Security firms and police need a wheeled security patrol robot to relieve guards on long rounds of campuses, car parks and halls. It patrols alone, by day and night, indoors and in rain. It finds its way, watches all round, shows and speaks messages, and looks closely at people or heat sources with movable cameras. Its cabling is covered. Staff must be able to stop it, push it when it is dead, and change its battery without lifting it.

It is a middle-priced product: cost matters, but less than reliable patrols. Processes and suppliers are open.

| Need | Target or limit |
|---|---|
| Volume | 200 a year |
| Length, width, height | 1,050, 700, 1,600 mm at most |
| Mass | 110 kg at most |
| Turning round | in a passage 1.8 m wide |
| Camera lenses | at least 1.15 m above ground |
| Clearance under the body at its lowest | 60 mm |
| Speed | 1.4 m/s |
| Ramp | 1 in 8 |
| Peak torque at each driven wheel | 40 N m |
| Supply, to suit existing chargers | 51.2 V nominal |
| Patrol | 8 h at a mean 150 W |
| Recharge | 8 h |
| Movable cameras | endless pan at 50°/s; tilt −40° to +80° at 30°/s |
| Shock at one wheel | 3 times its standing load |
| Sideways push on the camera head, level ground | 100 N without tipping |
| Frontal contact at 0.25 m/s | stop within 20 mm |
| Protective stop | ISO 13849, category 3 |
| Electronics | IP54 |

# The design

**Turning round in 1.8 m**

I size at the full 110 kg, which is 1,079 N, or about 270 N a wheel. A kerb lip at three times that puts 810 N on one wheel.

The passage decides the wheels. Car steering loses: with a 580 mm wheelbase and 35° of lock, the middle of the unsteered axle runs at 580 / tan 35° = 830 mm, and the outer side sweeps more than 1.1 m. So two front wheels drive, and steer by their difference in speed. Ordinary fixed tyres behind them would scrub: 540 N × 0.8 × 0.58 m = 250 N m, against 2 × 267 N × 0.256 m = 137 N m from the drives at their peak. Castors with 300 mm wheels, set on a 245 mm half track, would reach at least 245 + 150 = 395 mm from the middle, and I have 350.

The rear therefore gets omni wheels, each with a single row of 12 large and 12 small rollers. The treads leave gaps of about 3.7 mm in the wheel's circle, which the ground hardly feels. The robot turns about its front axle, and its tail sweeps a radius of about 800 mm.

**Driving, and meeting a kerb lip**

On a 1 in 8 ramp I need 134 N for the slope and about 32 N for rolling: 166 N × 0.15 m = 25 N m, or 12.5 N m a wheel. A 400 W servo motor of 1.27 N m with a 20:1 gearbox gives 1.27 × 20 × 0.92 = 23 N m continuously. The servo drive's 30 A peak, against 8 to 9 A at the motor's rating, covers the 40 N m asked for. At 102 rpm the wheel runs at 1.6 m/s, with the motor at 2,040 of its 3,000 rpm.

A straight unit doesn't fit. There are 138 mm from each arm to the middle of the robot, and the motor alone is 150 mm long. A right-angle gearbox stands it upright.

Four wheels on a rigid frame would lift one off uneven ground, so each has a short arm, 130 mm from pivot to axle, with a coil-over damper halfway along. The wheel moves 23 mm up and 8 mm down. At the shock the damper sees 2 × 810 = 1,620 N, and 40 / 0.065 = 615 N more with the drive at its peak. The pivot pin then has the worst bending: the wheel's offset load and pull give about 119 N m where the pin leaves its bar, or 152 MPa in a 20 mm section, and about 170 MPa under the arm's inner bush. In 304, which yields at 190 MPa, that would leave about a tenth in hand, too little for a pin that carries a wheel. So the pin is turned from quenched and tempered stainless steel, 1.4057 with 600 MPa yield. It screws into the bar, so a worn one can be changed.

The front axle is 42CrMo4. Its outer bearing lies 86 mm inboard of the wheel's plane: 70 N m, 89 MPa, and 103 MPa together with the peak torque and its pull.

The frame is welded from 25 × 25 × 2 mm steel tube. Each damper hangs on the outer side of a lug under its rail's inner edge, and that offset would bend the tube's thin floor. So the lug has a shoulder under the rail and a leg 20 mm high, welded to the rail's inner wall.

**Weight low, cameras high**

Eight hours at 150 W take 1,200 Wh. A 51.2 V, 30 Ah lithium iron phosphate pack holds 1,536 Wh. It lies midway between the axles, in a sheet-steel box on the pivot bars, and slides out through a door in the tail.

A fixed aluminium mast, 90 × 3 mm, carries a ring of four cameras and the movable head. A 100 N push at the top of the tilted head gives about 80 N m at the mast's foot, only 4.6 MPa in the tube. The bore is what I need: power, video and Ethernet all run up inside it.

The head turns on a hollow spindle with a slip ring, so pan has no end. Its 1.9 A pass through ways rated 5 A. Stepper motors on belts alone would have to stay energised to hold: 2 × 6 W × 8 h = 96 Wh a shift. A worm with a lead angle of 4.1° holds by itself. The 0.06 N m stepper gives 0.06 × 2 × 40 × 0.42 = 2 N m from rest, and 1.2 to 1.4 N m at speed. I estimate the need at 0.4 N m, still to be tested. Because a worm can't be driven backward, each worm wheel slips on its hub at 6 N m when somebody twists the head. The encoder ring sits on the hub, so the angle stays true.

**Stopping, and keeping the rain out**

A switch strip on the nose feeds a self-testing category 3 monitor. It and the stop button act on two force-guided relays. One switches the plus and the other the minus of the drives' torque-off inputs, the contactor's coil and the brakes, so either alone stops the robot. A key switch with its own small battery lifts the brakes for pushing.

The electronics stand in a closed bay. Foam edge seals meet the nose and hood, and cooling air passes four filters. A rubber flap closes the floor round the moving motors. Each motor's cables are tied to one comb on the motor and one on the frame, with an arch between them that takes the arm's swing. The speaker has its own duct, with a sump and drain.

**Making 200 a year**

Nose, hood and side panels are vacuum-formed 3 mm ABS. Injection tools of that size wouldn't pay here. Forming asks for draft, generous radii and no undercuts, and a router trims the openings. The lidar's small pedestal is moulded; its front overhang would lock the tool, so that piece is printed in resin and bonded in.

Most sheet parts are laser-cut, and folded where needed. Arms are milled, and axles and pins turned. The omni wheels have the real numbers: 9,600 roller brackets and 4,800 cores of each size a year, so the brackets are stamped and the cores moulded in glass-filled nylon with polyurethane treads. Motors, gearboxes, dampers, tyres, worm wheels, cameras and lidar are bought.

The frame is welded and coated first. Then come arms and motors, electronics rack, tail panel, battery, mast, nose, sides and hood, then camera ring and head, and last the wheels. For service the mast's collar is raised, and the hood is unplugged, lifted 40 mm and drawn back off the mast through its slot.

**Against the brief**

- Volume: met by the processes chosen. Cost: not costed, which has to be done before release.
- Size: met. Length is 935 mm, width 616 mm over the wheel-cap screws, and height 1,389 mm, or 1,420 mm with the head tilted down.
- Mass: to be tested. I plan on 90 kg, but a sum of the pieces comes nearer 100.
- Turning: met, in a circle of 1.6 m.
- Lens height: met, 1.23 m at the ring's cameras and 1.29 m at the head looking fully down; full bump takes off 23 mm.
- Clearance: met, 73 mm under the belly pan's screws with one axle at full bump and the other at full droop.
- Speed: met, 1.6 m/s. Ramp: met on torque; grip on a wet ramp is to be tested.
- Peak torque: met at the drive. It needs 267 N of grip from a wheel that carries 270 N, so on most ground the tyre slips first.
- Supply: met, 51.2 V. Patrol: met with a new pack, 10.2 h by capacity; 8 h take 78% of it, and whether an aged or cold pack still gives that has to be worked out.
- Recharge: met with the robot switched off, 30 Ah / 5 A = 6 h. Left on, it may draw 1.25 A, or 64 W, to be full in 8 h; I don't know its draw at rest yet.
- Cameras: met, endless pan at 60°/s and tilt −45° to +90° at 40°/s.
- Shock: the axle holds by calculation, at 103 MPa against a yield of 750 when quenched and tempered, and so does the pin, whose yield is 600 / 170 = 3.5 times its stress; lug welds, rail, dampers and the omni wheels' brackets are to be tested.
- Push: met. At 90 kg the weight resists with 216 N m, against 142 N m.
- Contact: to be tested on the strip. By calculation 10 mm pass in the 40 ms of reaction and 6 mm in braking, 16 mm in all, before the strip's own switching travel, if each front tyre finds 267 N of grip. If it finds only half its standing load, braking takes 13 mm and the stop misses at 23 mm. How much the weight shifting forward gives back must be calculated; if too little, the reaction must be shortened or the rear wheels braked. Missed beside the strip, which covers only the middle 280 mm of the front. It must span all 616 mm, keep the 60 mm of clearance at full bump, and stand so far before the front tyres that it meets a shoe's instep before they reach the toe. It shares the 115 mm of length in hand with the tail strips; whether that is enough, and its height over kerb lips, have to be worked out. The model that follows has neither this nor the tail strips, and no robot is released until both are in.
- Protective stop: built on two channels; its validation is to be tested.
- IP54: to be tested.
- Staff: a button on the tail stops the robot. The brakes lift for pushing, but the effort is to be tested. The battery slides out 164 mm above ground; to spare the lifting it needs a trolley of that height, which isn't in the model yet.

Three more weak spots remain, and all three stay open. Drive reaction brings an arm to full droop at 18 N m, so hard stops meet the rebound buffer, whose life needs a test. After a bump the robot stands until somebody resets it; whether that suits a lone patrol is a question for the buyer. And the tail swings wide, while its sonars look only backward and it has no contact strip. It needs strips round its corners and outside the rear wheels, on the same monitor, and a turning speed, still to be worked out, that lets it stop within their give; they use some of the passage's spare 0.2 m.

design.py (build123d, millimetres) builds the pieces and their assembly, and ends with product, the parts list, where each made piece names the folder of its shop programs. Its other words: bodies: what moves as one, the first standing still; joins: how the copies of a body hold; joints: a tree, each at 0 in the pose drawn; stops: copies that meet at the end of a range; loops: pins that close a linkage; couples: gears, screws, belts and cables; rolls: how it runs on the floor; springs: their two ends; order: each copy with the way it comes from, and how far; show: about six seconds of the product at work; along: threaded on before the wire is fixed; bends: pressed aside as the other moves; yearly: how many are made in a year; spec: the ratings, loads, sizes and flows of such a product; drives: what moves each axis; harnesses: wires and cables with their ends, holds and runs, cut to length. Part 1 of 6:

FILE: design.py
"""Four-wheeled security patrol robot: two driven front wheels, two omni wheels, lidar, and a mast with a camera ring and a pan-tilt head.

The robot looks toward -y, +x is its left side, and the origin lies on the floor under the front axle.
"""
from collections import defaultdict
from functools import cache
from itertools import cycle
from math import asin, cos, degrees, hypot, pi, prod, radians, sin, sqrt, tan

from build123d import *


# ---------------------------------------------------------------- axes
WHEEL_R, WHEELBASE = 150, 580
FRONT_X, REAR_X = 256, 245  # half tracks
MAST_Y, PAN_Z, TILT_Z, TILT_RANGE = 172, 1278, 1333, (-45, 90)
LIDAR_Y = 3

# ---------------------------------------------------------------- shells: vacuum-formed ABS
WALL, DRAFT = 3, 1.5
SKIRT_Z = 140
NOSE_Y, NOSE_END = -133, 98
NOSE_X, CHEEK_X, CHEEK_Z, JAW_X, JAW_Z, DECK_Z = 239, 195, 372, 150, 322, 613
NOSE_EDGE = 9
BROW_Z, SCREEN_LEAN = 437, 20
CHIN_X, CHIN_Y, CHIN_TOP, CHIN_LEAN, CHIN_SLOPE, JAW_Y = 182, -129, 427, 9, 50, -113
PANEL_Y, PANEL_X, PANEL_Z, PANEL_SLOPE = -136, 129, 309, 20
WELL_Y, WELL_Z = -84, 312  # where the nose gives way to the side panels
JAW_SCREW = (-94, 304)  # y, z
GLASS_TOP, GLASS_BOTTOM, GLASS_H, GLASS_T, GLASS_UP = 460, 450, 166, 2, 97
LCD_W, LCD_H = 277, 150
SLOT_W, SLOT_H, SLOT_DOWN = 322, 38, 38
LAMP_X, LAMP_W, LAMP_H = 102, 74, 19
SONAR_X, SONAR_Z, SONAR_SIDE_Y, SONAR_PITCH, SONAR_HOLE = 199, 405, -75, 23, 18.5
SPEAKER_AT, SPEAKER_RING, MICROPHONE_AT = (-165, -6), 33, (159, -20)
DUCT_WALL, DUCT_HALF, DUCT_X, DUCT_Z, CONE_Z, CONE_D, SUMP, DRAIN = 2.5, 42, (-220, -132), (500, 602), 560, 74, 18, (10, 12, 136)  # drain: bore, outside, length
RISER_OPENING, PEDESTAL_SCREW_X = (132, 70), 78
BUMPER_Z, BUMPER_W, BUMPER_SCREWS, BUMPER_LEAD_X, BUMPER_LEAD_HOLE = 154, 280, (-90, 0, 90), 45, 11

SIDE_X, SIDE_INNER, SIDE_END, SIDE_TOP = 242, 154, 396, 410
STEP_X, STEP_Y, STEP_Z = 200, -88, 292
ARCH = [(20, 368), (122, 366, 70), (180, 285, 90), (203, 100)]  # y, z, radius
SCOOP_Y, SCOOP_Z, SCOOP_DEPTH = (216, 368), (182, 210, 380), 10
AXLE_NOTCH = (36, 195)

HOOD_Z, HOOD_FRONT, HOOD_RAKE, HOOD_EDGE, HOOD_LIP = 625, 84, 14, 7, (246, 620)
HOOD_ROWS = [(-30, 241, 254, 616), (385, 217, 251, 581), (800, 177, 223, 533)]  # y, half width of the top, half width and height of the shoulder
HOOD_TAIL = [(668, 645), (764, 538, 12)]  # y, z, radius
FLANK = [(29, 410, 34), (412, 272, 14), (478, 362, 110), (700, 364, 22), (720, 418), (747, 464)]  # lower edge: y, z, radius
FLUTES, FLUTE_Y, FLUTE_PITCH, FLUTE_W, FLUTE_SLANT, FLUTE_DEPTH, FLUTE_RAMP = 5, 503, 49, 26, 40, 1.5, 25  # on each shoulder
HOOD_SLOT, HOOD_LIFT = 93, 40  # it lifts so far, and draws back off the mast
BOBBIN, BOBBIN_GROOVE, BOBBIN_SLEEVE, CHEEK_BOBBIN = (20, 10), (12, 1.8), 8, (75, 425)  # diameter and length, of the whole and of its groove; y, z
FORK_W, FORK_T, FORK_SPAN, FORK_DEPTH, FORK_GLUE = 40, 2, (-6, 14, 31, 58), 13.3, 0.1  # span: tips, both bends and top, over the bobbin
STROBE_X, STROBE_Y, STROBE_W, STROBE_L, GASKET_T = 95, 537, 178, 88, 4

# ---------------------------------------------------------------- frame: welded square tube
TUBE, TUBE_WALL, TUBE_R, RIVET_NUT = 25, 2, 3, 9
RAIL_X, LOWER_Z, MIDDLE_Z, UPPER_Z = 117.5, 117.5, 302.5, 587.5
FRAME_X, FRAME_FRONT, FRAME_END = RAIL_X + TUBE / 2, -75, 665
SHORT_POSTS, TALL_POSTS = (FRAME_FRONT + TUBE / 2, 155, 425, FRAME_END - TUBE / 2), (100, 245, FRAME_END - TUBE / 2)
LOWER_RAIL, UPPER_FRONT = (100, 480), -40
PAN_BOLTS_Y, SILL_BOLT_X, SHELF_BOLTS_Y, SHELF_BOLT_X = (200, 380), 70, (274, 470), 70
POST_X, BEAM_Y, HORN_T = RAIL_X - TUBE / 2, PANEL_Y + WALL + TUBE / 2, 6
DECK_PLATE_Z, DECK_PLATE_T = UPPER_Z + TUBE / 2, 8
DECK_TOP = DECK_PLATE_Z + DECK_PLATE_T
NOSE_PLATE_T, NOSE_SCREWS = 4, [(88, 112), (-88, 112)]
NOSE_PLATE_TOP = DECK_TOP + NOSE_PLATE_T
STUD_D, STUD_THREAD = 14, 10
PAN_T, PAN_FLOOR, PAN_END = 2, LOWER_Z - TUBE / 2, 686.5
TAIL_T, TAIL_FLANGE, TAIL_X, TAIL_Y, TAIL_Z, WELL_PLATE_Z = 1.5, 22, 152, 688.5, (PAN_FLOOR, 611), (215, 278)
TAIL_SCREWS = [(s * RAIL_X, z) for s in (1, -1) for z in (LOWER_Z, 340, 550)]
WELL_PLATE_SCREWS = [(425, MIDDLE_Z), (425, UPPER_Z), (TALL_POSTS[2], 400), (TALL_POSTS[1], 450), (130, UPPER_Z), (120, MIDDLE_Z - 2), (-45, MIDDLE_Z - 2)]  # y, z
SHELF_T, SHELF_Y, SHELF_L, RACK_RISE, PILLAR_PITCH = 3, 448, 370, 110, (190, 310)
LOWER_SHELF = MIDDLE_Z + TUBE / 2 + SHELF_T
UPPER_SHELF = LOWER_SHELF + RACK_RISE + SHELF_T
BATTERY, BATTERY_Y, BOX_X, BOX_T = (160, 450, 122), 290, 82, 1.5
DOOR, DOOR_Z, DOOR_T, DOOR_OPENING, DOOR_PITCHES, DOOR_SEAL = (254, 176), 228, 2, (2 * BOX_X, 130), ((194, 104), (90, 158)), 8
FOAM_T, FOAM_FITTED = 6, 4
EDGE_GRIP, EDGE_BULB, EDGE_GAP, EDGE_W = 5, 8, 6, 8  # sponge edge seals: depth on the sheet, crown free and fitted, width
MOTOR_WELL, FLAP_T, FLOOR_LEAD_AT, FLOOR_LEAD_HOLE = (-42, 57), 1, (40, -92), 12
FILTER_T, OUTLET_AT = 8, (320, 470)
COMB_T, COMB_PITCH, COMB_TIE, COMBS = 2, 16, 9, {"Motor comb": (85, 38), "Frame comb": (58, 68)}  # reach, height

# ---------------------------------------------------------------- suspension and axles
ARM_X, ARM_T, ARM_L, ARM_HEAD, ARM_BEAM = 138, 46, 130, 66, 38
ARM_SWING = (-3.5, 10)  # degrees of droop and bump: 30 mm at the wheel
PIVOT_D, PIVOT_BAR, BUSH_D, BUSH_FLANGE = 20, 25, 23, 1.5
PIN_COLLAR, PIN_FLATS, PIN_SPIGOT, PIN_THREAD = (30, 5), 27, 34, (12, 18)  # diameter, length
BOX_Z = (WHEEL_R + PIVOT_BAR / 2, MIDDLE_Z - TUBE / 2)  # the battery box lies on the pivot bars
DAMPER_ARM, DAMPER_L, DAMPER_EYE, LUG_T, BOLT_SEAT = 65, 120, 25, 15, 10.02
SPRING_SEAT, SPRING_L, SPRING_FREE, SPRING_D, SPRING_WIRE, SPRING_COILS = 28, 70, 74.3, 36, 5.6, 5  # 70 N/mm: the drive's reaction needs 18 N m to reach droop, 52 to reach bump
BEARINGS = {"6204": (20, 28.6, 47, 14), "6804": (20, 23.8, 32, 7), "686": (6, 8.2, 13, 5)}  # bore, inner ring, outside, width
AXLE_D, AXLE_SHOULDER, AXLE_STUB, AXLE_BEARINGS, AXLE_SEAL = 20, 25, 18, (3, 25), (40, 5)
PILOT_D, PILOT_H, FLANGE_PCD, GEARBOX_W, GEARBOX_L, MOTOR_FACE, MOTOR_L, MOTOR_RELIEF = 50, 3, 70, 62, 120, 60, 150, 22  # 60 mm servo flange
HUB_L, HUB_PILOT, HUB_PCD = 38, (36, 6), 60

# ---------------------------------------------------------------- wheels
RIM_T, RIM_SEAT, RIM_HALF, RIM_R = 2, 63.5, 33, 77  # 5 inch rim
BEAD_HALF, RIM_BOLT_R = RIM_HALF + 1.5, 50  # the rim's halves squeeze the beads with 1.4 kN, and hold 75 N m when wet
TYRE_HALF, KNOBS, KNOB_ROW, KNOB, TREAD_CROWN = 43, 24, 8.4, (22, 13.6, 4), 88
CAP_R, CAP_DEPTH, CAP_T, TRIM_T, CAP_SCREW_R = 74, 13, 1, 2, 52
SPOKE_ANGLE = {"front": 74, "rear": 46}  # from the rear, upward
ROLLERS, ROLLER_ANGLE = 12, 8
LARGE_AXIS, LARGE_L, LARGE_CORE, LARGE_PIN, LARGE_GROOVES = 121, 44, 48, (8, 4), (-11, 0, 11)
SMALL_AXIS, SMALL_L, SMALL_CORE, SMALL_PIN, SMALL_GROOVES = 134, 27, 23, (6, 4), (-4.5, 4.5)
CORE_RIMS, CORE_RIBS, CORE_WALL, CORE_DRAFT, ROLLER_BUSH = {"Large": 3, "Small": 2.4}, {"Large": 10, "Small": 6}, 2.4, 0.7, (1, 7)  # bush: wall and flange, length
BRACKET_T, BRACKET_SPAN, BRACKET_KNEES, BRACKET_TAB = 2, 29, (101, 114.5, 127), (76, 84)
TAB_HEAD, PIN_HEAD = (0.7, 1), (5.5, 0.8)  # as staked: a tab's spread and height, a pin's diameter and height
OMNI_R, OMNI_T, OMNI_GAP, DRUM = 88, 3, 30, (120, 88)

# ---------------------------------------------------------------- lidar, mast and camera ring
LIDAR_D, LIDAR_Z, LIDAR_WINDOW, LIDAR_TOP, PEDESTAL_D = 90, 692, 772, 783, 186
RISER_W, RISER_L, RISER_T, RISER_SCREWS, LIDAR_SCREWS = 90, 56, 2, (113, 36), (50, 36)
LIDAR_HOLE, PEDESTAL_GASKET = LIDAR_D + 2, (2, 1.4)  # foam, free and fitted
MAST_D, MAST_WALL, MAST_Z, MAST_PLAY = 90, 3, (612, 1174), 1.2  # the raw tube strays by 0.6 (EN 755-8), and its coat adds 0.2
MAST_FOOT, MAST_PCD, MAST_BORE, PLUG_PCD, PLUG_Z = 140, 118, 50, 67, (1164, 1178)
COLLAR_D, COLLAR_H = 136, 30
MAST_SONAR_Z, MAST_SONAR_OUT = 1096, 50
BAND_D, BAND_Z, RING_Z, RING_BORE, RING_PCD = 120, 1165, 1188, 100, 108
NECK_D, NECK_Z, WEB_Z = 106, (1260, 1275), (1247, 1252)
WINDOWS, WINDOW_Z, WINDOW_W, WINDOW_H, WINDOW_SEAT = 8, 1227, 25, 36, 55
CARRIER_R, CARRIER_T, CARRIER_Z = 27.5, 2, RING_Z + 3

# ---------------------------------------------------------------- head; y from the pan axis
HEAD_W, HEAD_WALL, HEAD_TOP, FLOOR_T, LID_T = 100, 5, 1384, 10, 3
REGISTER, SPOT_FACE = (92, 3.2), (65, 0.5)  # milled into the raw tube: the floor's seat with its corner radius, the cartridges' with its depth
POD_GASKET, SQUEEZED = 1, 0.8  # rubber sheet, and the share of it that is left when fitted
HEAD_FOAM, HEAD_FOAM_FITTED, LID_SCREW_X, BREATHER_AT, BREATHER = 3, 2, {"Front plate": 34, "Motor plate": 39}, (39, 39), (5, 6)
HATCH, HATCH_OPENING, HATCH_REBATE, HATCH_Z, HATCH_PITCH = (96, 98), (72, 88), (80, 95), 1335, (86, 80)
PAN_BEARINGS, SHAFT_D, SHAFT_COLLAR, SHAFT_BORE = (1259, 1279), 20, 23.5, 12
MODULE, TEETH, WHEEL_FACE, WHEEL_L, WORM_D, WORM_L, WORM_CENTRES, BACKLASH = 1, 40, 8, 16, 14, 22, 27, 0.02
WHEEL_SEAT = WHEEL_L - WHEEL_FACE - 0.2
TILT_BEARING_X, TILT_SPRING_H, CARTRIDGE_X, CARTRIDGE_NOSE, CARTRIDGE_D, CARTRIDGE_PCD = 42, 1.5, 41, 36, 45, 54
CLUTCH_D, CLUTCH_L, STOP_GROOVE = (28, 30), 6, (5, 3.5)
PAN_WORM, TILT_WORM = (WORM_CENTRES, 1301), (WHEEL_SEAT + WHEEL_FACE / 2 - TILT_BEARING_X, TILT_Z - WORM_CENTRES)  # x, z
PLATE_T, PLATE_W, FRONT_PLATE_Y, MOTOR_PLATE_Y, PLATE_SCREW_X, WORM_HOLE = 6, 88, -38, 22.5, 10, 10.5
PLATE_DOWEL_X, DOWEL, WORM_FLOAT, WAVE_H, PLUNGER_L = 39, (3, 16), (0.2, 0.4), 1, 7  # float: away from the wheel, toward it
ENCODER_RING, READER, READER_GAP = (32, 36, 4.5), (10, 6), 0.5  # bore, outside, width; length, width
BELT_CENTRES, PULLEY_TEETH, STEPPER = 62.8, (16, 32), (28, 32, 23, 22)  # NEMA 11: flange, length, screw pitch, pilot
BELT_LEANS, BELT_TAKE_UP, STEPPER_SLOTS = (-6, 20), 1, (3, 6)  # slots: for the screws, for the shaft
POD_X, POD_W, POD_H, POD_L, POD_WALLS, POD_PLATE = 95.5, 83, 96, 82, (8, 4), 10
POD_BORE, LOCK_NUTS = 17, {17: (28, 5), 20: (32, 6)}  # KM3 and KM4: outside, width
POD_SCREWS = [(x, z) for x in (-35.5, 35.5) for z in (-33, 38)]
LENS_AT, LENS_D, LENS_T, CAMERA_SCREW_X = (2.5, -8), 50, 3, 28
SLIT_AT, SLIT, WIPER_AT, WIPER_L, WIPER_PARK = (5.5, 38), (40, 9), (-25, 26), 62, 5
VISOR_T, VISOR_Y, VISOR_TOP, VISOR_DROP, VISOR_SCREWS = 1.5, (-64, 68), 55, 33, [(-20, 33), (35, 33)]
CHASSIS_BOARD, HEAD_BOARD, BOARD_T, BOARD_INSET = (170, 110), (86, 62), 1.6, 4.5
CHASSIS_BOARD_AT, HEAD_BOARD_Z = (0, 550), 1349

STEEL, STAINLESS, ALUMINIUM, ALUMINIUM_SHEET, PROFILE = "mild steel S235", "stainless steel 303", "aluminium 6061-T6", "aluminium 5052-H32", "aluminium 6063-T6"
WHITE, BLACK, BLUE, BRIGHT, ZINC = "#f1f1ee paint", "black paint", "#12288c paint", "aluminium", "zinc steel"
PITCH = {2: 0.4, 2.5: 0.45, 3: 0.5, 4: 0.7, 5: 0.8, 6: 1, 8: 1.25, 12: 1.75, 17: 1, 19: 1, 20: 1, 22: 1}


# ================================================================ features that many pieces share
X, Y, Z = Vector(1, 0, 0), Vector(0, 1, 0), Vector(0, 0, 1)
ADD, CUT, KEEP = Mode.ADD, Mode.SUBTRACT, Mode.INTERSECT
SIDES = (1, -1)


def slope(angle):
    return tan(radians(angle))


def circle_of(count, radius, start=0):
    return [(radius * cos(radians(start + 360 * k / count)), radius * sin(radians(start + 360 * k / count))) for k in range(count)]


def keyed_four(radius, start=0):
    """Four screws, the last 6 degrees out of step, so that the pieces go together one way only."""
    return circle_of(4, radius, start)[:3] + circle_of(1, radius, start + 276)


def seen_from_below(spots):
    return [(x, -y) for x, y in spots]


def corners(width, height):
    return [(i * width / 2, j * height / 2) for i in SIDES for j in SIDES]


def mirrored(half):
    """A whole outline from its right half."""
    return [*half, *((-p[0], *p[1:]) for p in reversed(half))]


def level(z):
    return Plane.XY.offset(z)


def across(y):
    """The plane at y with x to the right and z up; it faces forward."""
    return Plane.XZ.offset(-y)


def along(x):
    """The plane at x with y to the right and z up."""
    return Plane.YZ.offset(x)


def moved_left(a, p, b, by):
    """The corner p between a and b, with its radius, after both edges have moved to their left."""
    come, go = (Vector(*p[:2]) - Vector(*a[:2])).normalized(), (Vector(*b[:2]) - Vector(*p[:2])).normalized()
    corner = Vector(*p[:2]) + Z.cross(come + go) * (by / (1 + come.dot(go)))
    return corner.X, corner.Y, *(r - by if come.cross(go).Z > 0 else r + by for r in p[2:])


def inset(points, by):
    """An anticlockwise outline of (u, v, radius) corners, moved inward."""
    return [moved_left(*three, by) for three in zip(points[-1:] + points[:-1], points, points[1:] + points[:1])]


def outline(points, plane=Plane.XY):
    """A sketch through (u, v) corners; a third number rounds that corner."""
    with BuildSketch() as sketch:
        area = sum(a[0] * b[1] - a[1] * b[0] for a, b in zip(points, [*points[1:], points[0]]))
        Polygon(*[p[:2] for p in (points if area > 0 else points[::-1])], align=None)
        for p in points:
            if len(p) > 2:
                fillet(sketch.vertices().sort_by_distance((*p[:2], 0))[0], p[2])
    return plane * sketch.sketch


def pads(plane, spots, width, height, depth, radius=0, mode=ADD):
    """Rectangles with round corners, extruded from a plane; a radius of half the width gives slots."""
    with BuildSketch(plane) as sketch:
        with Locations(*spots):
            if 2 * radius >= min(width, height):
                SlotOverall(max(width, height), min(width, height), rotation=90 * (height > width))
            elif radius:
                RectangleRounded(width, height, radius)
            else:
                Rectangle(width, height)
    extrude(sketch.sketch, depth, dir=plane.z_dir, mode=mode)


def bosses(plane, spots, d, depth, mode=ADD):
    with BuildSketch(plane) as sketch:
        with Locations(*spots):
            Circle(d / 2)
    extrude(sketch.sketch, depth, dir=plane.z_dir, mode=mode)


def holes(plane, spots, d, depth):
    bosses(plane, spots, d, depth, CUT)


def turned(profile, plane=Plane.XY, mode=ADD):
    """An outline of (radius, height) corners, revolved about the plane's normal."""
    revolve(plane * outline(profile, Plane.XZ), Axis(plane.origin, plane.z_dir), mode=mode)


MIDDLE = [(0, 0)]


def tapped_holes(plane, spots, d, depth):
    """Blind threads under a face, with the tap drill three pitches deeper."""
    holes(plane, spots, d, -depth)
    holes(plane, spots, round(d - PITCH[d], 2), -depth - 3 * PITCH[d])


def countersunk(plane, spots, d, depth):
    for spot in spots:
        turned([(0, 0), (1.12 * d, 0), (d / 2 + 0.2, 0.2 - 0.62 * d), (d / 2 + 0.2, -depth), (0, -depth)], plane.shift_origin(plane.from_local_coords(spot)), CUT)


def radial(angle, radius, z):
    """The plane that faces outward from the z axis, with its y upward."""
    out = Vector(*circle_of(1, 1, angle)[0])
    return Plane(out * radius + Z * z, Z.cross(out), out)


def stepped(start, *steps, lead=0.5):
    """The outline of a turned piece from (diameter, end) steps, with a lead-in at both ends; a negative lead is for a bore."""
    points = [p for (d, z), z0 in zip(steps, [start, *(s[1] for s in steps)]) for p in ((d / 2, z0), (d / 2, z))]
    (r0, z0), (r1, z1) = points[0], points[-1]
    return [(r0 - lead, z0), (r0, z0 + abs(lead)), *points[1:-1], (r1, z1 - abs(lead)), (r1 - lead, z1)] if lead else points


def spindle(outer, inner=None, plane=Plane.XY):
    turned([*outer, *reversed(inner or [(0, outer[0][1]), (0, outer[-1][1])])], plane)


def round_piece(outer, inner=None):
    with BuildPart() as piece:
        spindle(outer, inner)
    return piece.part


def ring(bore, d, length, lead=0.3):
    return stepped(0, (d, length), lead=lead), stepped(0, (bore, length), lead=-lead)


def folded(line, thickness, radius):
    """The section of a sheet that lies to the left of a line of corners, bent at each with this inside radius."""
    turns = [Vector(p[0] - a[0], p[1] - a[1]).cross(Vector(b[0] - p[0], b[1] - p[1])).Z for a, p, b in zip(line, line[1:], line[2:])]
    under = [line[0], *((*p, radius + thickness * (turn > 0)) for p, turn in zip(line[1:], turns)), line[-1]]
    before, after = [tuple(2 * u - v for u, v in zip(a, b)) for a, b in (line[:2], line[:-3:-1])]
    return under + [moved_left(*three, thickness) for three in zip([before, *under], under, [*under[1:], after])][::-1]


def seat_of(bearing, fit="H7"):
    """Of each bearing only the ring that turns is pressed, so no press goes through the balls."""
    return BEARINGS[bearing][2] + {"G7": 0.02, "H7": 0.012, "N7": -0.02}[fit]


KEY_GRIP, JOURNAL_GRIP = 0.02, 0.006  # keyseats DIN 6885 P9, bearing journals k5


def keyseat(z, width, length, depth, shaft):
    pads(radial(0, shaft / 2, z), MIDDLE, width - KEY_GRIP, length, -depth, width, CUT)


def keyway(width, reach, start, end):
    pads(level(start), [(reach / 2, 0)], reach, width, end - start, mode=CUT)


def thread(d, start, end, male=False):
    return {"male": male, "d": d, "pitch": PITCH[d], "from": start, "to": end}


PIECES = {}


def listed(name, **words):
    PIECES[name] = words
    return lambda function: function


def made(name, material, finish, **more):
    return listed(name, folder=name.lower().replace(" ", "_"), material=material, finish=finish, **more)


def bought(name, kind, finish, grams, **more):
    return listed(name, bought=kind, finish=finish, grams=grams, **more)


# ================================================================ shells
SCREEN = Plane((0, NOSE_Y, BROW_Z), X, (0, -1, slope(SCREEN_LEAN)))
SCREEN = SCREEN.shift_origin(SCREEN.from_local_coords((0, GLASS_UP)))
CHIN = Plane((0, CHIN_Y, CHIN_TOP), X, (0, -1, -slope(CHIN_LEAN)))
CHIN = CHIN.shift_origin(CHIN.from_local_coords((0, -SLOT_DOWN)))
DECK = Plane((0, 0, DECK_Z - NOSE_Y * slope(DRAFT)), X, (0, -slope(DRAFT), 1))
FRONT_SONARS = [Plane((s * SONAR_X, NOSE_Y, SONAR_Z), Z, -Y) for s in SIDES]
SIDE_SONARS = [Plane((s * (NOSE_X + (SONAR_SIDE_Y - NOSE_Y) * slope(DRAFT)), SONAR_SIDE_Y, SONAR_Z), Z, (s, -slope(DRAFT), 0)) for s in SIDES]
PROBES = [(s * SONAR_PITCH / 2, 0) for s in SIDES]
LAMPS = [(s * LAMP_X, 0) for s in SIDES]
PEDESTAL_SCREWS = [(s * PEDESTAL_SCREW_X, LIDAR_Y) for s in SIDES]
NOSE_SECTION = mirrored([(JAW_X, SKIRT_Z - 50, 14), (JAW_X, JAW_Z, 20), (CHEEK_X, CHEEK_Z, 20), (NOSE_X, CHEEK_Z, 16), (NOSE_X, DECK_Z, 12)])
DUCT_BACK = SPEAKER_AT[1] + DUCT_HALF
DRAIN_AT, DUCT_TOP = (DUCT_X[0] + SUMP / 2, DUCT_BACK - SUMP / 2), DECK.offset(-WALL)
CONE_SEAT = Plane((sum(DUCT_X) / 2 - 1, DUCT_BACK + (CONE_Z - DUCT_Z[0]) * slope(DRAFT), CONE_Z), X, (0, -1, slope(DRAFT)))
CHEEK_SEATS = [Plane((s * (NOSE_X + (CHEEK_BOBBIN[0] - NOSE_Y) * slope(DRAFT)), *CHEEK_BOBBIN), Z, (s, -slope(DRAFT), 0)) for s in SIDES]


def crease(form, before):
    """The edges that the last union or cut has made where two bodies meet."""
    return new_edges(*before, combined=form.part)


@cache
def nose_form(wall):
    """The nose as a solid, drafted along y: its outside, or with a wall the forming tool."""
    low, front, back = NOSE_SECTION[0][1], NOSE_Y - 10, NOSE_END + 10
    brow = [(NOSE_Y, 0), (300, 0), (300, 700), (NOSE_Y + (700 - BROW_Z) * slope(SCREEN_LEAN), 700), (NOSE_Y, BROW_Z, 30)]
    knee = CHIN_TOP - (JAW_Y - CHIN_Y) / slope(CHIN_LEAN)
    chin = [(JAW_Y, 0), (300, 0), (300, 560), (CHIN_Y - (560 - CHIN_TOP) * slope(CHIN_LEAN), 560), (JAW_Y, knee, 40)]
    scoop = mirrored([(CHIN_X, 25, 30), (CHIN_X, CHIN_TOP, 30)])
    panel = mirrored([(PANEL_X, low + 28, 13), (PANEL_X, PANEL_Z, 13)])
    with BuildPart() as form:
        extrude(outline(inset(brow, wall), along(0)), 300, both=True)
        with BuildPart(mode=CUT) as recess:  # the chin leans back between the cheeks
            loft([outline(inset(scoop, d * slope(CHIN_SLOPE) - wall / cos(radians(CHIN_SLOPE))), across(NOSE_Y + d)) for d in (-2, wall + 22)], ruled=True)
            extrude(outline(inset(chin, wall), along(0)), 300, both=True, mode=CUT)
            fillet([e for e in recess.edges() if e.bounding_box().min.Y > NOSE_Y and not (abs(e.center().X) < 1 and abs(e.center().Z - knee) < 20)], 2 + wall)
        fillet(form.faces().filter_by(Plane.XZ).sort_by(Axis.Y)[0].inner_wires()[0].edges(), 12 - wall)
        block = form.part
        sleeve = loft([outline(inset(NOSE_SECTION, wall - (y - NOSE_Y) * slope(DRAFT)), across(y)) for y in (front, back)], ruled=True, mode=KEEP)
        fillet(crease(form, (block, sleeve)), NOSE_EDGE - wall)
        with BuildPart() as raised:
            loft([outline(inset(panel, wall / cos(radians(PANEL_SLOPE)) - d * slope(PANEL_SLOPE)), across(PANEL_Y + d)) for d in (wall, 28)], ruled=True)
            fillet(raised.edges().group_by(Axis.Y)[0], NOSE_EDGE - wall)
    return form.part


NOSE_TRIM = [(-200, SKIRT_Z), (WELL_Y, SKIRT_Z), (WELL_Y, WELL_Z, 12), (NOSE_END, WELL_Z), (NOSE_END, 700), (-200, 700)]


def speaker_slots():
    with BuildSketch() as sketch:
        with Locations(SPEAKER_AT):
            with PolarLocations(SPEAKER_RING, 6):
                SlotOverall(30, 5, rotation=90)
    return sketch.sketch


@made("Nose shell", "ABS", WHITE)
def make_nose_shell():
    with BuildPart() as shell:
        add(nose_form(0))
        add(nose_form(WALL), mode=CUT)
        extrude(outline(NOSE_TRIM, along(0)), 300, both=True, mode=KEEP)
        pads(SCREEN.offset(1), MIDDLE, LCD_W + 2, LCD_H + 2, -WALL - 2, 4, CUT)
        pads(CHIN.offset(1), LAMPS, LAMP_W + 1, LAMP_H + 1, -WALL - 2, LAMP_H, CUT)
        for seat in FRONT_SONARS + SIDE_SONARS:
            holes(Plane(seat.origin, Z, [round(v) for v in seat.z_dir]).offset(1), PROBES, SONAR_HOLE, -WALL - 2)
        holes(across(PANEL_Y), [(x, BUMPER_Z) for x in BUMPER_SCREWS], 6.6, -WALL)
        holes(across(PANEL_Y), [(BUMPER_LEAD_X, BUMPER_Z)], BUMPER_LEAD_HOLE + 1, -WALL)
        top = level(HOOD_Z)
        pads(top, [(0, LIDAR_Y)], *RISER_OPENING, -20, 6, CUT)
        holes(top, PEDESTAL_SCREWS, 5.5, -20)
        holes(top, [MICROPHONE_AT], SONAR_HOLE, -20)
        extrude(top * speaker_slots(), -20, mode=CUT)
        holes(level(CHEEK_Z), [DRAIN_AT], DRAIN[1] + 0.2, -10)
        holes(along(-300), [CHEEK_BOBBIN, JAW_SCREW], 5.5, 600)
    return shell.part


@made("Nose bulkhead", "ABS", "white plastic")
def make_nose_bulkhead():  # it shuts a cheek's open end outboard of the well plate
    with BuildPart() as bulkhead:
        extrude(outline(inset(NOSE_SECTION, WALL - (NOSE_END - WALL - NOSE_Y) * slope(DRAFT))), WALL)
        split(bisect_by=along(TAIL_X - 6))
        split(bisect_by=across(WELL_Z), keep=Keep.BOTTOM)
    return bulkhead.part


def duct_form(wall):
    """The duct as a solid, drafted along z: its outside, or with a wall its hollow."""
    (outer, inner), (low, high), front, ledge = DUCT_X, DUCT_Z, SPEAKER_AT[1] - DUCT_HALF, SPEAKER_AT[0] + DUCT_HALF
    deep, lip = ((HOOD_Z - z) * slope(DRAFT) for z in DUCT_Z)
    side = [(front - lip, HOOD_Z), (front, high), (DUCT_BACK - SUMP, low), (DUCT_BACK, low), (DUCT_BACK + deep, HOOD_Z)]
    back = [(outer - deep, HOOD_Z), (outer, low), (outer + SUMP, low), (inner - deep, low + 15), (inner, high), (ledge, high + 6), (ledge + lip, HOOD_Z)]
    with BuildPart() as form:
        extrude(outline(inset(side, wall), along(0)), 300, both=True)
        extrude(outline(inset(back, wall), across(0)), 100, both=True, mode=KEEP)
        split(bisect_by=DUCT_TOP, keep=Keep.BOTTOM)
    return form.part


@made("Speaker duct", "ABS", "black plastic")
def make_speaker_duct():
    """The speaker stands upright in its back wall. The sloping front throws the sound up through the deck's slots, and leads rain to a sump 20 under the cone."""
    sump = Plane((*DRAIN_AT, DUCT_Z[0]))
    with BuildPart() as duct:
        add(duct_form(0))
        with BuildSketch(DUCT_TOP) as flange:
            add(DUCT_TOP.to_local_coords(duct.faces().sort_by(Axis.Z)[-1]))
            offset(amount=4)
        extrude(flange.sketch, -DUCT_WALL, taper=2 * DRAFT)
        turned([(0, 0), (SUMP / 2 - 0.3, 0), (SUMP / 2 - 0.6, -12), (0, -12)], sump)
        add(duct_form(DUCT_WALL), mode=CUT)
        holes(Plane(CONE_SEAT.origin, X, -Y).offset(-2), MIDDLE, CONE_D, DUCT_WALL + 4)
        turned([(0, 0), (DRAIN[1] / 2 + 0.03, 0), (DRAIN[1] / 2 + 0.18, -12), (0, -12)], sump, CUT)
        holes(sump, MIDDLE, DRAIN[0], DUCT_WALL)
    return duct.part


@made("Drain pipe", "ABS", "white plastic")
def make_drain_pipe():  # from the speaker's sump out into the wheel arch
    return round_piece(*ring(*DRAIN, 0))


@cache
def side_form(wall):
    """The left side as a solid, drafted along x: the step beside the tyre, the wheel arch, and the scoop over the sill."""
    low, base = SKIRT_Z - 40, SIDE_INNER - 8
    flank = [(*ARCH[0], 12), *ARCH[1:3], (*ARCH[3], 12), (SIDE_END, low, 12), (SIDE_END, SIDE_TOP, 12), (ARCH[0][0], SIDE_TOP, 12)]
    step = [(STEP_Y, low + 20, 14), (260, low + 20, 14), (260, STEP_Z + 16, 14), (STEP_Y + 18, STEP_Z + 16, 14), (STEP_Y, STEP_Z, 14)]
    scoop = [(SCOOP_Y[0] + 8, SCOOP_Z[0], 16), (SCOOP_Y[1], SCOOP_Z[0], 16), (SCOOP_Y[1], SCOOP_Z[2], 16), (SCOOP_Y[0] - 24, SCOOP_Z[2], 16)]
    floor = [(SIDE_X - SCOOP_DEPTH, 0), (SIDE_X - SCOOP_DEPTH, SCOOP_Z[1], 8), (SIDE_X - 5, SCOOP_Z[1] + 10, 8), (SIDE_X - 5, 500), (0, 500), (0, 0)]
    with BuildPart() as form:
        for points, face in ((flank, SIDE_X), (step, STEP_X)):
            with BuildPart() as mound:
                loft([outline(inset(points, wall - (face - x) * slope(2 * DRAFT)), along(x)) for x in (base, face - wall)], ruled=True)
                fillet(mound.edges().group_by(Axis.X)[-1], 7 - wall)
        with BuildPart(mode=CUT) as recess:
            loft([outline(inset(scoop, -d - wall * sqrt(2)), along(SIDE_X - SCOOP_DEPTH + d)) for d in (-WALL - 1, SCOOP_DEPTH + 1)], ruled=True)
            extrude(outline(inset(floor, wall), across(0)), 600, both=True, mode=CUT)
            fillet([e for e in recess.edges() if e.bounding_box().max.X < SIDE_X and not (e.length > 100 and abs(e.center().Z - SCOOP_Z[1]) < 20)], 3 + wall)
        fillet(form.faces().sort_by(Axis.X)[-1].inner_wires()[0].edges(), 7 - wall)
    return form.part


SIDE_TRIM = [(NOSE_END + 1, SIDE_TOP + 30), (NOSE_END + 1, STEP_Z + 40), (-10, STEP_Z + 40), (-10, SIDE_TOP + 30)]
PANEL_SCREWS, WELL_SCREW = [(TALL_POSTS[1], 355), (350, MIDDLE_Z)], (SHORT_POSTS[1], 215)  # y, z


@made("Left side panel", "ABS", WHITE)
@cache
def make_left_side_panel():
    with BuildPart() as panel:
        add(side_form(0))
        add(side_form(WALL), mode=CUT)
        split(bisect_by=along(SIDE_INNER))
        split(bisect_by=level(SKIRT_Z))
        extrude(outline(SIDE_TRIM, along(0)), 300, mode=CUT)
        pads(along(STEP_X), [(0, AXLE_NOTCH[1] - 60)], AXLE_NOTCH[0], 120, -WALL, AXLE_NOTCH[0], CUT)
        holes(along(SIDE_X + 1), [*PANEL_SCREWS, WELL_SCREW], 6, -50)
    return panel.part


@made("Right side panel", "ABS", WHITE)
def make_right_side_panel():
    with BuildPart() as panel:
        add(make_left_side_panel())
        mirror(about=Plane.YZ, mode=Mode.REPLACE)
    return panel.part


HOOD_BASE = 255


@cache
def hood_trunk(wall):
    """Drafted along z: flat top, shoulders that widen toward the tail, bowed flanks."""
    low = HOOD_BASE - 20
    with BuildPart() as trunk:
        sections = [(y, mirrored([(wide + (z - low) * slope(2 * DRAFT), low), (wide, z), (top, HOOD_Z)])) for y, top, wide, z in HOOD_ROWS]
        loft([outline(inset(points, wall), across(y)) for y, points in sections])
        fillet([e for e in trunk.edges() if e.length > 700 and e.center().Z > HOOD_BASE], 12 - wall)
    return trunk.part


@cache
def flute(k):
    """The plane that touches the left shoulder at a flute, and the flute's rim in it."""
    shoulder = max((f for f in hood_trunk(0).faces() if 0.3 < f.normal_at().X < 0.95), key=lambda f: f.area)
    fall = shoulder.intersect(across(FLUTE_Y + k * FLUTE_PITCH)).edges()[0]
    out, half, (foot, top) = shoulder.normal_at(fall @ 0.5), 0.45 * fall.length, fall.vertices().sort_by(Axis.Z)
    rim = [(i * FLUTE_W / 2 - j * half * slope(FLUTE_SLANT), j * half, 4.5) for i, j in ((-1, -1), (1, -1), (1, 1), (-1, 1))]
    return Plane(fall @ 0.5, (top.center() - foot.center()).cross(out), out), rim


@cache
def hood_form(wall):
    """The hood as a solid. The flutes' walls are ramps, so that it draws off its tool."""
    low, spread = HOOD_BASE, wall * slope(FLUTE_RAMP / 2)
    side = [(HOOD_FRONT - (HOOD_Z - low) * slope(HOOD_RAKE), low), (HOOD_TAIL[-1][0] + (HOOD_TAIL[-1][1] - low) * slope(2 * DRAFT), low), *HOOD_TAIL[::-1],
            (HOOD_FRONT + (HOOD_TAIL[0][1] - HOOD_Z) * slope(HOOD_RAKE), HOOD_TAIL[0][1])]
    with BuildPart() as form:
        add(hood_trunk(wall))
        trunk = form.part
        ends = extrude(outline(inset(side, wall), along(0)), 300, both=True, mode=KEEP)
        fillet([e for e in crease(form, (trunk, ends)) if e.center().Z > low + 20], HOOD_EDGE - wall)
        with BuildPart(mode=CUT):
            for seat, rim in map(flute, range(FLUTES)):
                loft([outline(inset(rim, -up / slope(FLUTE_RAMP) - spread), seat.offset(up - wall)) for up in (-FLUTE_DEPTH, 1)], ruled=True)
            mirror(about=Plane.YZ)
    return form.part


HOOD_TRIM = [(FLANK[0][0] + (700 - FLANK[0][1]) * slope(HOOD_RAKE - 4), 700), *FLANK, (800, FLANK[-1][1]), (800, 700)]
HOOD_MOUTH = mirrored([(HOOD_LIP[0] + 7, 350), (*HOOD_LIP, 19)])  # the front wall is cut away to a lip round the nose
STROBES = [(s * STROBE_X, STROBE_Y) for s in SIDES]
STROBE_SCREWS = [(s * 46, 0) for s in SIDES]
HOOD_SCREWS, HOOD_WASHER = [(s * RAIL_X, 612) for s in SIDES], (5.3, 15, 1.2)
TAIL_WAY = (Vector(0, *HOOD_TAIL[0]) - Vector(0, *HOOD_TAIL[1][:2])).normalized()
STOP_SEAT = Plane(Vector(0, *HOOD_TAIL[1][:2]) + TAIL_WAY * 50, X, TAIL_WAY.cross(X))
FOOT_THREADS = circle_of(6, 56)
COLLAR_SCREWS, BRIDGE_SCREWS = FOOT_THREADS[::3], FOOT_THREADS[4:]
HOOD_HOLES = [(x, MAST_Y + y) for x, y in COLLAR_SCREWS] + HOOD_SCREWS + [(x + u, y) for x, y in STROBES for u, _ in STROBE_SCREWS]


@made("Hood", "ABS", WHITE)
def make_hood():
    with BuildPart() as hood:
        add(hood_form(0))
        add(hood_form(WALL), mode=CUT)
        extrude(outline(HOOD_TRIM, along(0)), 300, both=True, mode=KEEP)
        extrude(outline(HOOD_MOUTH, across(0)), HOOD_FRONT + 6, dir=Y, mode=CUT)
        top = level(HOOD_Z + 1)
        holes(top, [(0, MAST_Y)], MAST_D + 8, -WALL - 2)
        pads(top, [(0, MAST_Y / 2)], HOOD_SLOT, MAST_Y, -12, mode=CUT)
        holes(top, HOOD_HOLES, 6, -WALL - 2)
        holes(top, STROBES, 16, -WALL - 2)
        holes(top, [(0, LIDAR_Y)], PEDESTAL_D + 3, -12)
        holes(STOP_SEAT.offset(1), MIDDLE, 22.5, -WALL - 2)
    return hood.part


def flank_x(y, z):
    """The inside of the hood's left flank, which bows through its three rows."""
    shares = [prod((y - other[0]) / (row[0] - other[0]) for other in HOOD_ROWS if other != row) for row in HOOD_ROWS]
    return sum(share * (wide + (shoulder - z) * slope(2 * DRAFT)) for share, (_, _, wide, shoulder) in zip(shares, HOOD_ROWS)) - WALL


def flank_seat(s, y, z):
    out = Vector(s, flank_x(y - 0.5, z) - flank_x(y + 0.5, z))
    return Plane((s * flank_x(y, z), y, z), Z.cross(out), out).offset(-FORK_GLUE - FORK_DEPTH)


FLANK_PILLARS = {PANEL_SCREWS[0]: 10, PANEL_SCREWS[1]: 10, WELL_PLATE_SCREWS[2]: 70}  # the stand-offs under the bobbins, by their studs


@made("Flank fork", ALUMINIUM_SHEET, BRIGHT)
def make_flank_fork():
    """Four are bonded along the inside of each flank's lower edge. As the hood is lowered they drop into the grooves of rubber bobbins."""
    (low, joggle, *foot), neck, lean = FORK_SPAN, BOBBIN_GROOVE[0] / 2, slope(2 * DRAFT)
    with BuildPart() as fork:
        extrude(outline(folded([(low, 0), (joggle, 0), *((y, FORK_DEPTH - FORK_T - y * lean) for y in foot)], FORK_T, FORK_T), along(0)), FORK_W / 2, both=True)
        extrude(outline(mirrored([(neck + 3, low), (neck, low + 4), (neck, neck + 1.5, neck - 1)])), FORK_T, mode=CUT)
    return fork.part


FLANK_BOBBIN = "grooved rubber mounting grommet 20 x 10 with steel sleeve for M5"


@bought("Bobbin", FLANK_BOBBIN, "black rubber", 3, material="rubber EPDM")
def make_bobbin():
    (d, length), (neck, groove) = BOBBIN, BOBBIN_GROOVE
    return round_piece(stepped(0, (d, (length - groove) / 2), (neck, (length + groove) / 2), (d, length)), stepped(0, (BOBBIN_SLEEVE, length), lead=0))


@bought("Bobbin sleeve", FLANK_BOBBIN, ZINC, 2, material="steel")
def make_bobbin_sleeve():
    return round_piece(*ring(5.3, BOBBIN_SLEEVE, BOBBIN[1], 0))


@made("Hood bridge", "PA12", WHITE)
def make_hood_bridge():  # it stays on the mast's foot, and fills the hood's slot behind the lidar
    with BuildPart() as bridge:
        extrude(outline(mirrored([(HOOD_SLOT / 2 + 10, NOSE_END + 0.5, 2), (HOOD_SLOT / 2 + 10, NOSE_END + 27)])), -2.5)
        holes(Plane.XY, [(0, MAST_Y)], MAST_FOOT + 1, -WALL)
        extrude(outline(mirrored([(HOOD_SLOT / 2 - 0.5, HOOD_FRONT + 4), (HOOD_SLOT / 2 - 0.5, MAST_Y - 27)])), WALL)
        holes(Plane.XY, [(0, MAST_Y)], MAST_D + 8, WALL)
        holes(Plane.XY, [(0, LIDAR_Y)], PEDESTAL_D + 3, WALL)
        holes(Plane((0, MAST_Y, 0)), BRIDGE_SCREWS, 5.5, WALL)
    return bridge.part


HOOD_SEAL, HOOD_SEAL_AT = (190, 6, 4.5), (130, NOSE_END - 4)


@bought("Hood seal", "self-adhesive EPDM foam tape 6 x 4.5", "black rubber", 1, material="foam")
def make_hood_seal():
    with BuildPart() as seal:
        pads(Plane.XY, MIDDLE, *HOOD_SEAL)
    return seal.part


# ================================================================ what the shells carry
@made("Display cover", "acrylic", "#08080a plastic")
def make_display_cover():
    with BuildPart() as cover:
        extrude(outline(mirrored([(GLASS_BOTTOM / 2, -GLASS_H / 2, 12), (GLASS_TOP / 2, GLASS_H / 2, 12)])), GLASS_T)
        pads(Plane.XY, MIDDLE, LCD_W + 0.6, LCD_H + 0.6, GLASS_T, 3, CUT)
    return cover.part


@made("Lamp bezel", "acrylic", "#08080a plastic")
def make_lamp_bezel():
    with BuildPart() as bezel:
        pads(Plane.XY, MIDDLE, SLOT_W, SLOT_H, GLASS_T, SLOT_H)
        pads(Plane.XY, LAMPS, LAMP_W + 0.6, LAMP_H + 0.6, GLASS_T, LAMP_H, CUT)
    return bezel.part


PEDESTAL = [(0, 600), (PEDESTAL_D / 2 + 1, 600), (PEDESTAL_D / 2 - 0.8, 668, 4), (69, 671, 2), (58, 712, 5), (0, 712)]
PEDESTAL_FACET, PEDESTAL_BASE = [(-64, 671.5), (-52.5, 714), (-120, 714), (-120, 671.5)], Plane(DECK.origin - Y * LIDAR_Y, X, DECK.z_dir).offset(PEDESTAL_GASKET[1])
PEDESTAL_CHIN, PEDESTAL_POST = Plane((0, -65, 612), X, (0, -1, -slope(33))), 35
INSERT_Z = round(DECK.origin.Z + (LIDAR_Y + 5) * slope(DRAFT) + PEDESTAL_POST, 1)


@cache
def pedestal_form(wall):
    with BuildPart() as form:
        turned([(0, 590), *inset(PEDESTAL, wall)[1:-1], (0, PEDESTAL[-1][1] - wall)])
        extrude(outline(inset(PEDESTAL_FACET, -wall), along(0)), 100, both=True, mode=CUT)
        hump = inset(mirrored([(14, 45, 7), (14, 67, 7)]), wall)  # behind the lidar
        extrude(outline(hump, level(660)), 57 - wall, taper=DRAFT)
        split(bisect_by=PEDESTAL_BASE)
        holes(level(PEDESTAL[-1][1]), MIDDLE, LIDAR_HOLE, 20)
    return form.part


@made("Lidar pedestal", "ABS", WHITE)
def make_lidar_pedestal():
    with BuildPart() as pedestal:
        add(pedestal_form(0))
        add(pedestal_form(WALL), mode=CUT)
        holes(level(680), MIDDLE, LIDAR_HOLE, 50)
        for x, _ in PEDESTAL_SCREWS:
            turned([(5.3, 0), (5.6, 16.5), (2.7, 16.5), (2.9, 8), (3, 8), (3, 0)], Plane((x, 0, INSERT_Z)))
        split(bisect_by=PEDESTAL_CHIN.offset(-WALL), keep=Keep.BOTTOM)
    return pedestal.part


@made("Pedestal chin", "resin", WHITE)
def make_pedestal_chin():  # the overhang would lock the mould, so it is bonded in under the paint
    with BuildPart() as chin:
        add(PEDESTAL_CHIN.offset(-WALL).to_local_coords(pedestal_form(0)))
        pads(Plane.XY, MIDDLE, 300, 300, WALL, mode=KEEP)
    return chin.part


@made("Pedestal gasket", "foam", "black rubber")
def make_pedestal_gasket():  # closed-cell EPDM, self-adhesive
    chin = PEDESTAL_CHIN.intersect(Axis(PEDESTAL_BASE.origin, PEDESTAL_BASE.y_dir)).Y
    with BuildPart() as gasket:
        for less, mode in ((-0.5, ADD), (4, CUT)):
            with BuildSketch():
                Circle(PEDESTAL_D / 2 - less)
                split(bisect_by=across(chin + less), keep=Keep.BOTTOM)
            extrude(amount=PEDESTAL_GASKET[0], mode=mode)
    return gasket.part


@bought("Lidar seal", "flanged sealing sleeve for 90 mm, hole 92", "black rubber", 4, material="rubber EPDM")
def make_lidar_seal():  # its flange is stretched 2% onto the lidar
    return round_piece(stepped(-3, (LIDAR_HOLE + 5, 0), (LIDAR_HOLE + 0.2, WALL), lead=0), stepped(-3, (LIDAR_D - 1.9, 0), (LIDAR_D + 0.4, WALL), lead=-0.2))


LIDAR_CAP, CAP_HOLLOW = [(47.5, 0), (48, 0.5), (48, 7), (62, 12), (62, 14), (34, 31, 110), (0, 31)], [(38.5, 0), (38, 0.5), (38, 16)]


@made("Lidar cap", "ABS", WHITE)
def make_lidar_cap():
    return round_piece(LIDAR_CAP, [*CAP_HOLLOW, (0, CAP_HOLLOW[-1][1])])

@made("Deck pad", "PA12", "white plastic")
def make_deck_pad():
    with BuildPart() as pad:
        spindle(*ring(5.5, 20, 12, 0))
        split(bisect_by=Plane(DECK.offset(-WALL).origin - Vector(0, LIDAR_Y, NOSE_PLATE_TOP), X, DECK.z_dir), keep=Keep.BOTTOM)
    return pad.part


@made("Lidar riser", "steel DC01", ZINC)
def make_lidar_riser():
    high = LIDAR_Z - NOSE_PLATE_TOP
    with BuildPart() as riser:
        extrude(outline(folded(mirrored([(-RISER_OPENING[0] / 2 + 1, high - RISER_T), (-RISER_W / 2, high - RISER_T), (-RISER_W / 2, 0)]), RISER_T, RISER_T), Plane.XZ), RISER_L / 2, both=True)
        holes(Plane.XY, corners(*LIDAR_SCREWS), 4.5, RISER_T)
        holes(Plane.XY, MIDDLE, 26, RISER_T)
        holes(level(high), corners(*RISER_SCREWS), 5.5, -RISER_T)
    return riser.part


RAIL_SECTION, RAIL_L, RAIL_FACE = mirrored([(7, 0), (7, 3), (10, 3), (10, 6)]), BUMPER_W - 16, Plane((0, 6, 0), Z, Y)


@made("Bumper rail", PROFILE, BRIGHT)
def make_bumper_rail():
    with BuildPart() as rail:
        extrude(outline(RAIL_SECTION), RAIL_L / 2, both=True)
        countersunk(RAIL_FACE, [(x, 0) for x in BUMPER_SCREWS], 6, 6)
        holes(RAIL_FACE, [(BUMPER_LEAD_X, 0)], BUMPER_LEAD_HOLE + 0.5, -6)
    return rail.part


@bought("Bumper", "safety edge 30 x 32, 280 long, with 8k2 end resistor and end caps", "black rubber", 190, material="rubber EPDM")
def make_bumper():
    """Lidar and sonars slow the robot to 0.25 m/s near an obstacle. With 40 ms for monitor, relays and brakes it then stops in 16 of the edge's 25 mm."""
    with BuildPart() as bumper:
        extrude(outline(mirrored([(16, 0), (16, 10), (13, 12), (14, 31, 11)])), BUMPER_W / 2, both=True)
        chamfer(bumper.faces().filter_by(Axis.Z).edges(), 1)
        extrude(outline(mirrored([(9.3, 0), (9.3, 3), (10, 3), (10, 6)])), RAIL_L / 2 + 0.2, both=True, mode=CUT)
        sockets("Bumper")
    return bumper.part


@made("Strobe gasket", "rubber EPDM", "black rubber")
def make_strobe_gasket():
    with BuildPart() as gasket:
        pads(Plane.XY, MIDDLE, STROBE_W + 4, STROBE_L + 4, GASKET_T, 16)
        holes(Plane.XY, STROBE_SCREWS, 13, GASKET_T)
        holes(Plane.XY, MIDDLE, 16, GASKET_T)
    return gasket.part


# ================================================================ frame
TUBES = {  # length, rivet nuts from the first end
    "Lower rail": (LOWER_RAIL[1] - LOWER_RAIL[0], [y - LOWER_RAIL[0] for y in PAN_BOLTS_Y]),
    "Middle rail": (FRAME_END - FRAME_FRONT, []),
    "Upper rail": (FRAME_END - UPPER_FRONT, []),
    "Sill tube": (2 * FRAME_X, [FRAME_X - SILL_BOLT_X, FRAME_X + SILL_BOLT_X]),
    "Cross tube": (2 * POST_X, []),
    "Shelf tube": (2 * POST_X, [POST_X - SHELF_BOLT_X, POST_X + SHELF_BOLT_X]),
    "Bumper beam": (2 * POST_X, [POST_X + x for x in BUMPER_SCREWS]),
    "Short post": (MIDDLE_Z - LOWER_Z - TUBE, []),
    "Tall post": (UPPER_Z - MIDDLE_Z - TUBE, []),
}
TUBE_FACE, BEAM_LEAD = radial(0, TUBE / 2, 0), [(0, POST_X + BUMPER_LEAD_X)]


def frame_tube(name):
    length, bolts = TUBES[name]
    with BuildPart() as tube:
        pads(Plane.XY, MIDDLE, TUBE, TUBE, length, TUBE_R)
        pads(Plane.XY, MIDDLE, TUBE - 2 * TUBE_WALL, TUBE - 2 * TUBE_WALL, length, TUBE_R - TUBE_WALL, CUT)
        if bolts:
            holes(TUBE_FACE, [(0, z) for z in bolts], RIVET_NUT, -TUBE_WALL)
        else:
            holes(TUBE_FACE, [(0, length / 2)], 3, -TUBE_WALL)  # vent for welding
    return tube.part


@made("Lower rail", STEEL, BLACK)
def make_lower_rail():
    return frame_tube("Lower rail")


@made("Middle rail", STEEL, BLACK)
def make_middle_rail():
    return frame_tube("Middle rail")


@made("Upper rail", STEEL, BLACK)
def make_upper_rail():
    return frame_tube("Upper rail")


@made("Sill tube", STEEL, BLACK)
def make_sill_tube():
    return frame_tube("Sill tube")


@made("Cross tube", STEEL, BLACK)
def make_cross_tube():
    return frame_tube("Cross tube")


@made("Shelf tube", STEEL, BLACK)
def make_shelf_tube():
    return frame_tube("Shelf tube")


@made("Bumper beam", STEEL, BLACK)
def make_bumper_beam():
    with BuildPart() as beam:
        add(frame_tube("Bumper beam"))
        holes(TUBE_FACE, BEAM_LEAD, BUMPER_LEAD_HOLE, -TUBE)
    return beam.part


@made("Bumper horn", STEEL, BLACK)
def make_bumper_horn():
    front, back = BEAM_Y + TUBE / 2, FRAME_FRONT + TUBE - 5
    with BuildPart() as horn:
        extrude(outline([(front, -TUBE / 2), (FRAME_FRONT, -20), (back, -20, 3), (back, 20, 3), (FRAME_FRONT, 20), (front, TUBE / 2)]), HORN_T)
    return horn.part


@made("Short post", STEEL, BLACK)
def make_short_post():
    return frame_tube("Short post")


@made("Tall post", STEEL, BLACK)
def make_tall_post():
    return frame_tube("Tall post")


STUDS = {"Short stud": HOOD_Z - WALL - DECK_PLATE_Z, "Well stud": STEP_X - WALL - FRAME_X, "Long stud": SIDE_X - 5 - WALL - FRAME_X}


def stud(name):
    """A stand-off that is welded to the frame and takes one screw of a cover."""
    with BuildPart() as piece:
        spindle(stepped(0, (STUD_D, STUDS[name])))
        tapped_holes(level(STUDS[name]), MIDDLE, 5, STUD_THREAD)
    return piece.part


@made("Short stud", STEEL, BLACK)
def make_short_stud():
    return stud("Short stud")


@made("Well stud", STEEL, BLACK)
def make_well_stud():
    return stud("Well stud")


@made("Long stud", STEEL, BLACK)
def make_long_stud():
    return stud("Long stud")


PIVOT_END, PIVOT_SHOULDER = ARM_X + ARM_T + BUSH_FLANGE + 0.1, ARM_X - BUSH_FLANGE - 0.1
BAR_END, PIN_TIP = PIVOT_SHOULDER - PIN_COLLAR[1], -PIN_SPIGOT - PIN_THREAD[1]
PIVOT_OUTLINE, BAR_FACES = stepped(-BAR_END, (PIVOT_BAR, BAR_END)), [Plane(Z * s * BAR_END, X, Z * s) for s in SIDES]
PIN_SOCKET, PIN_TAPPED = PIN_SPIGOT + 1, 3 - PIN_TIP
PIVOT_PIN = stepped(PIN_TIP, (PIN_THREAD[0], -PIN_SPIGOT), (PIVOT_D - 0.02, 0), PIN_COLLAR, (PIVOT_D - 0.06, PIVOT_END - BAR_END))
PIVOT_PIN[3:4] = [(PIVOT_PIN[3][0] - 0.5, -PIN_SPIGOT), (PIVOT_PIN[3][0], 0.5 - PIN_SPIGOT)]  # the spigot's lead-in


@made("Pivot bar", "structural steel S355", BLACK, threads=[thread(PIN_THREAD[0], face.offset(-PIN_SOCKET).origin, face.offset(-PIN_TAPPED).origin) for face in BAR_FACES])
def make_pivot_bar():
    """Its sockets are reamed and tapped after welding."""
    with BuildPart() as bar:
        spindle(PIVOT_OUTLINE)
        for face in BAR_FACES:
            turned([(0, 0), (PIVOT_D / 2, 0), (PIVOT_D / 2, -PIN_SOCKET), (0, -PIN_SOCKET - 0.3 * PIVOT_D)], face, CUT)
            tapped_holes(face, MIDDLE, PIN_THREAD[0], PIN_TAPPED)
    return bar.part


@made("Pivot pin", "stainless steel 1.4057+QT800", "stainless steel", threads=[thread(PIN_THREAD[0], (0, 0, -PIN_SPIGOT - 3), (0, 0, PIN_TIP), True)])
def make_pivot_pin():
    """The arm's journal and thrust face, screwed into the bar so that it can be changed."""
    with BuildPart() as pin:
        spindle(PIVOT_PIN)
        pads(Plane.XY, [(0, s * (PIN_FLATS + 4) / 2) for s in SIDES], PIN_COLLAR[0], 4, PIN_COLLAR[1], mode=CUT)
        tapped_holes(level(PIVOT_END - BAR_END), MIDDLE, 8, 16)
    return pin.part


LUG_DROP, LUG_REBATE = MIDDLE_Z - TUBE / 2 - WHEEL_R - DAMPER_L, ARM_X - DAMPER_EYE - POST_X
LUG_W, LUG_END, LUG_LEG = 40, 24, 20  # width at the shoulder and at both ends, lap on the rail's wall
LUG_OUTLINE = mirrored([(LUG_END / 2, -13, 10), (LUG_W / 2, LUG_DROP), (LUG_END / 2, LUG_DROP + LUG_LEG, 3)])


@made("Damper lug", STEEL, BLACK)
def make_damper_lug():
    """Its shoulder bears under the middle rail. Its leg is welded all round to the rail's inner wall, and takes the moment of the damper's offset."""
    with BuildPart() as lug:
        extrude(outline(LUG_OUTLINE), LUG_T)
        pads(Plane.XY, [(0, LUG_DROP + LUG_LEG / 2)], LUG_W, LUG_LEG, LUG_REBATE, mode=CUT)
        holes(Plane.XY, MIDDLE, BOLT_SEAT, LUG_T)
    return lug.part


MAST_SCREWS, RISER_THREADS = circle_of(6, MAST_PCD / 2, 30), [(x, LIDAR_Y + y) for x, y in corners(*RISER_SCREWS)]
DECK_THREADS = {8: [(x, MAST_Y + y) for x, y in MAST_SCREWS], 5: NOSE_SCREWS}
CLINCH_HOLE, LEAD_HOLE, UNDERSIDE = 6.4, 22, Plane((0, 0, 0), -X, -Z)


@made("Deck plate", STEEL, BLACK)
def make_deck_plate():
    with BuildPart() as plate:
        extrude(outline(mirrored([(RAIL_X, UPPER_FRONT + 5, 6), (RAIL_X, TALL_POSTS[1] + 3, 6)])), DECK_PLATE_T)
        for d, spots in [*DECK_THREADS.items(), (MAST_BORE, [(0, MAST_Y)]), (8.5, RISER_THREADS)]:
            holes(Plane.XY, spots, d, DECK_PLATE_T)
        pads(Plane.XY, [(0, LIDAR_Y - 30)], 40, 100, DECK_PLATE_T, 20, CUT)  # the lidar's lead slides in with the nose
    return plate.part


@made("Nose plate", STEEL, ZINC)
def make_nose_plate():
    """Nose, lidar and pedestal are screwed to it on the bench, and come off with it."""
    x, y = NOSE_SCREWS[0]
    with BuildPart() as plate:
        extrude(outline(mirrored([(x + 10, UPPER_FRONT + 10, 6), (x + 10, y + 10, 6)])), NOSE_PLATE_T)
        for d, spots in ((MAST_FOOT + 2, [(0, MAST_Y)]), (LEAD_HOLE, [(0, LIDAR_Y)]), (5.5, NOSE_SCREWS), (5, RISER_THREADS)):
            holes(Plane.XY, spots, d, NOSE_PLATE_T)
        countersunk(UNDERSIDE, PEDESTAL_SCREWS, 5, NOSE_PLATE_T)
    return plate.part


PAN_BOLTS = [(s * RAIL_X, y) for s in SIDES for y in PAN_BOLTS_Y] + [(s * SILL_BOLT_X, y) for s in SIDES for y in SHORT_POSTS[::3]]


@made("Belly pan", ALUMINIUM_SHEET, BLACK)
def make_belly_pan():
    with BuildPart() as pan:
        extrude(outline(folded([(BEAM_Y - 5, 34), (FRAME_FRONT - 15, 0), (PAN_END, 0)], PAN_T, 2 * PAN_T), along(0)), FRAME_X, both=True)
        pads(across(FRAME_FRONT - 3), [(s * FRAME_X, 0) for s in SIDES], 2 * TUBE, 200, 100, mode=CUT)
        holes(Plane.XY, PAN_BOLTS, 6.6, PAN_T)
    return pan.part


BATTERY_ENDS, LUG_Y = (BATTERY_Y - BATTERY[1] / 2, BATTERY_Y + BATTERY[1] / 2), (ARM_L - DAMPER_ARM, WHEELBASE - ARM_L + DAMPER_ARM)
BAY_Z, BOX_FLANGE = BOX_Z[1] - BOX_T, POST_X - 0.5


def lug_notches(plane):
    pads(plane, [(s * POST_X, y) for s in SIDES for y in LUG_Y], 16, 42, BOX_T, mode=CUT)
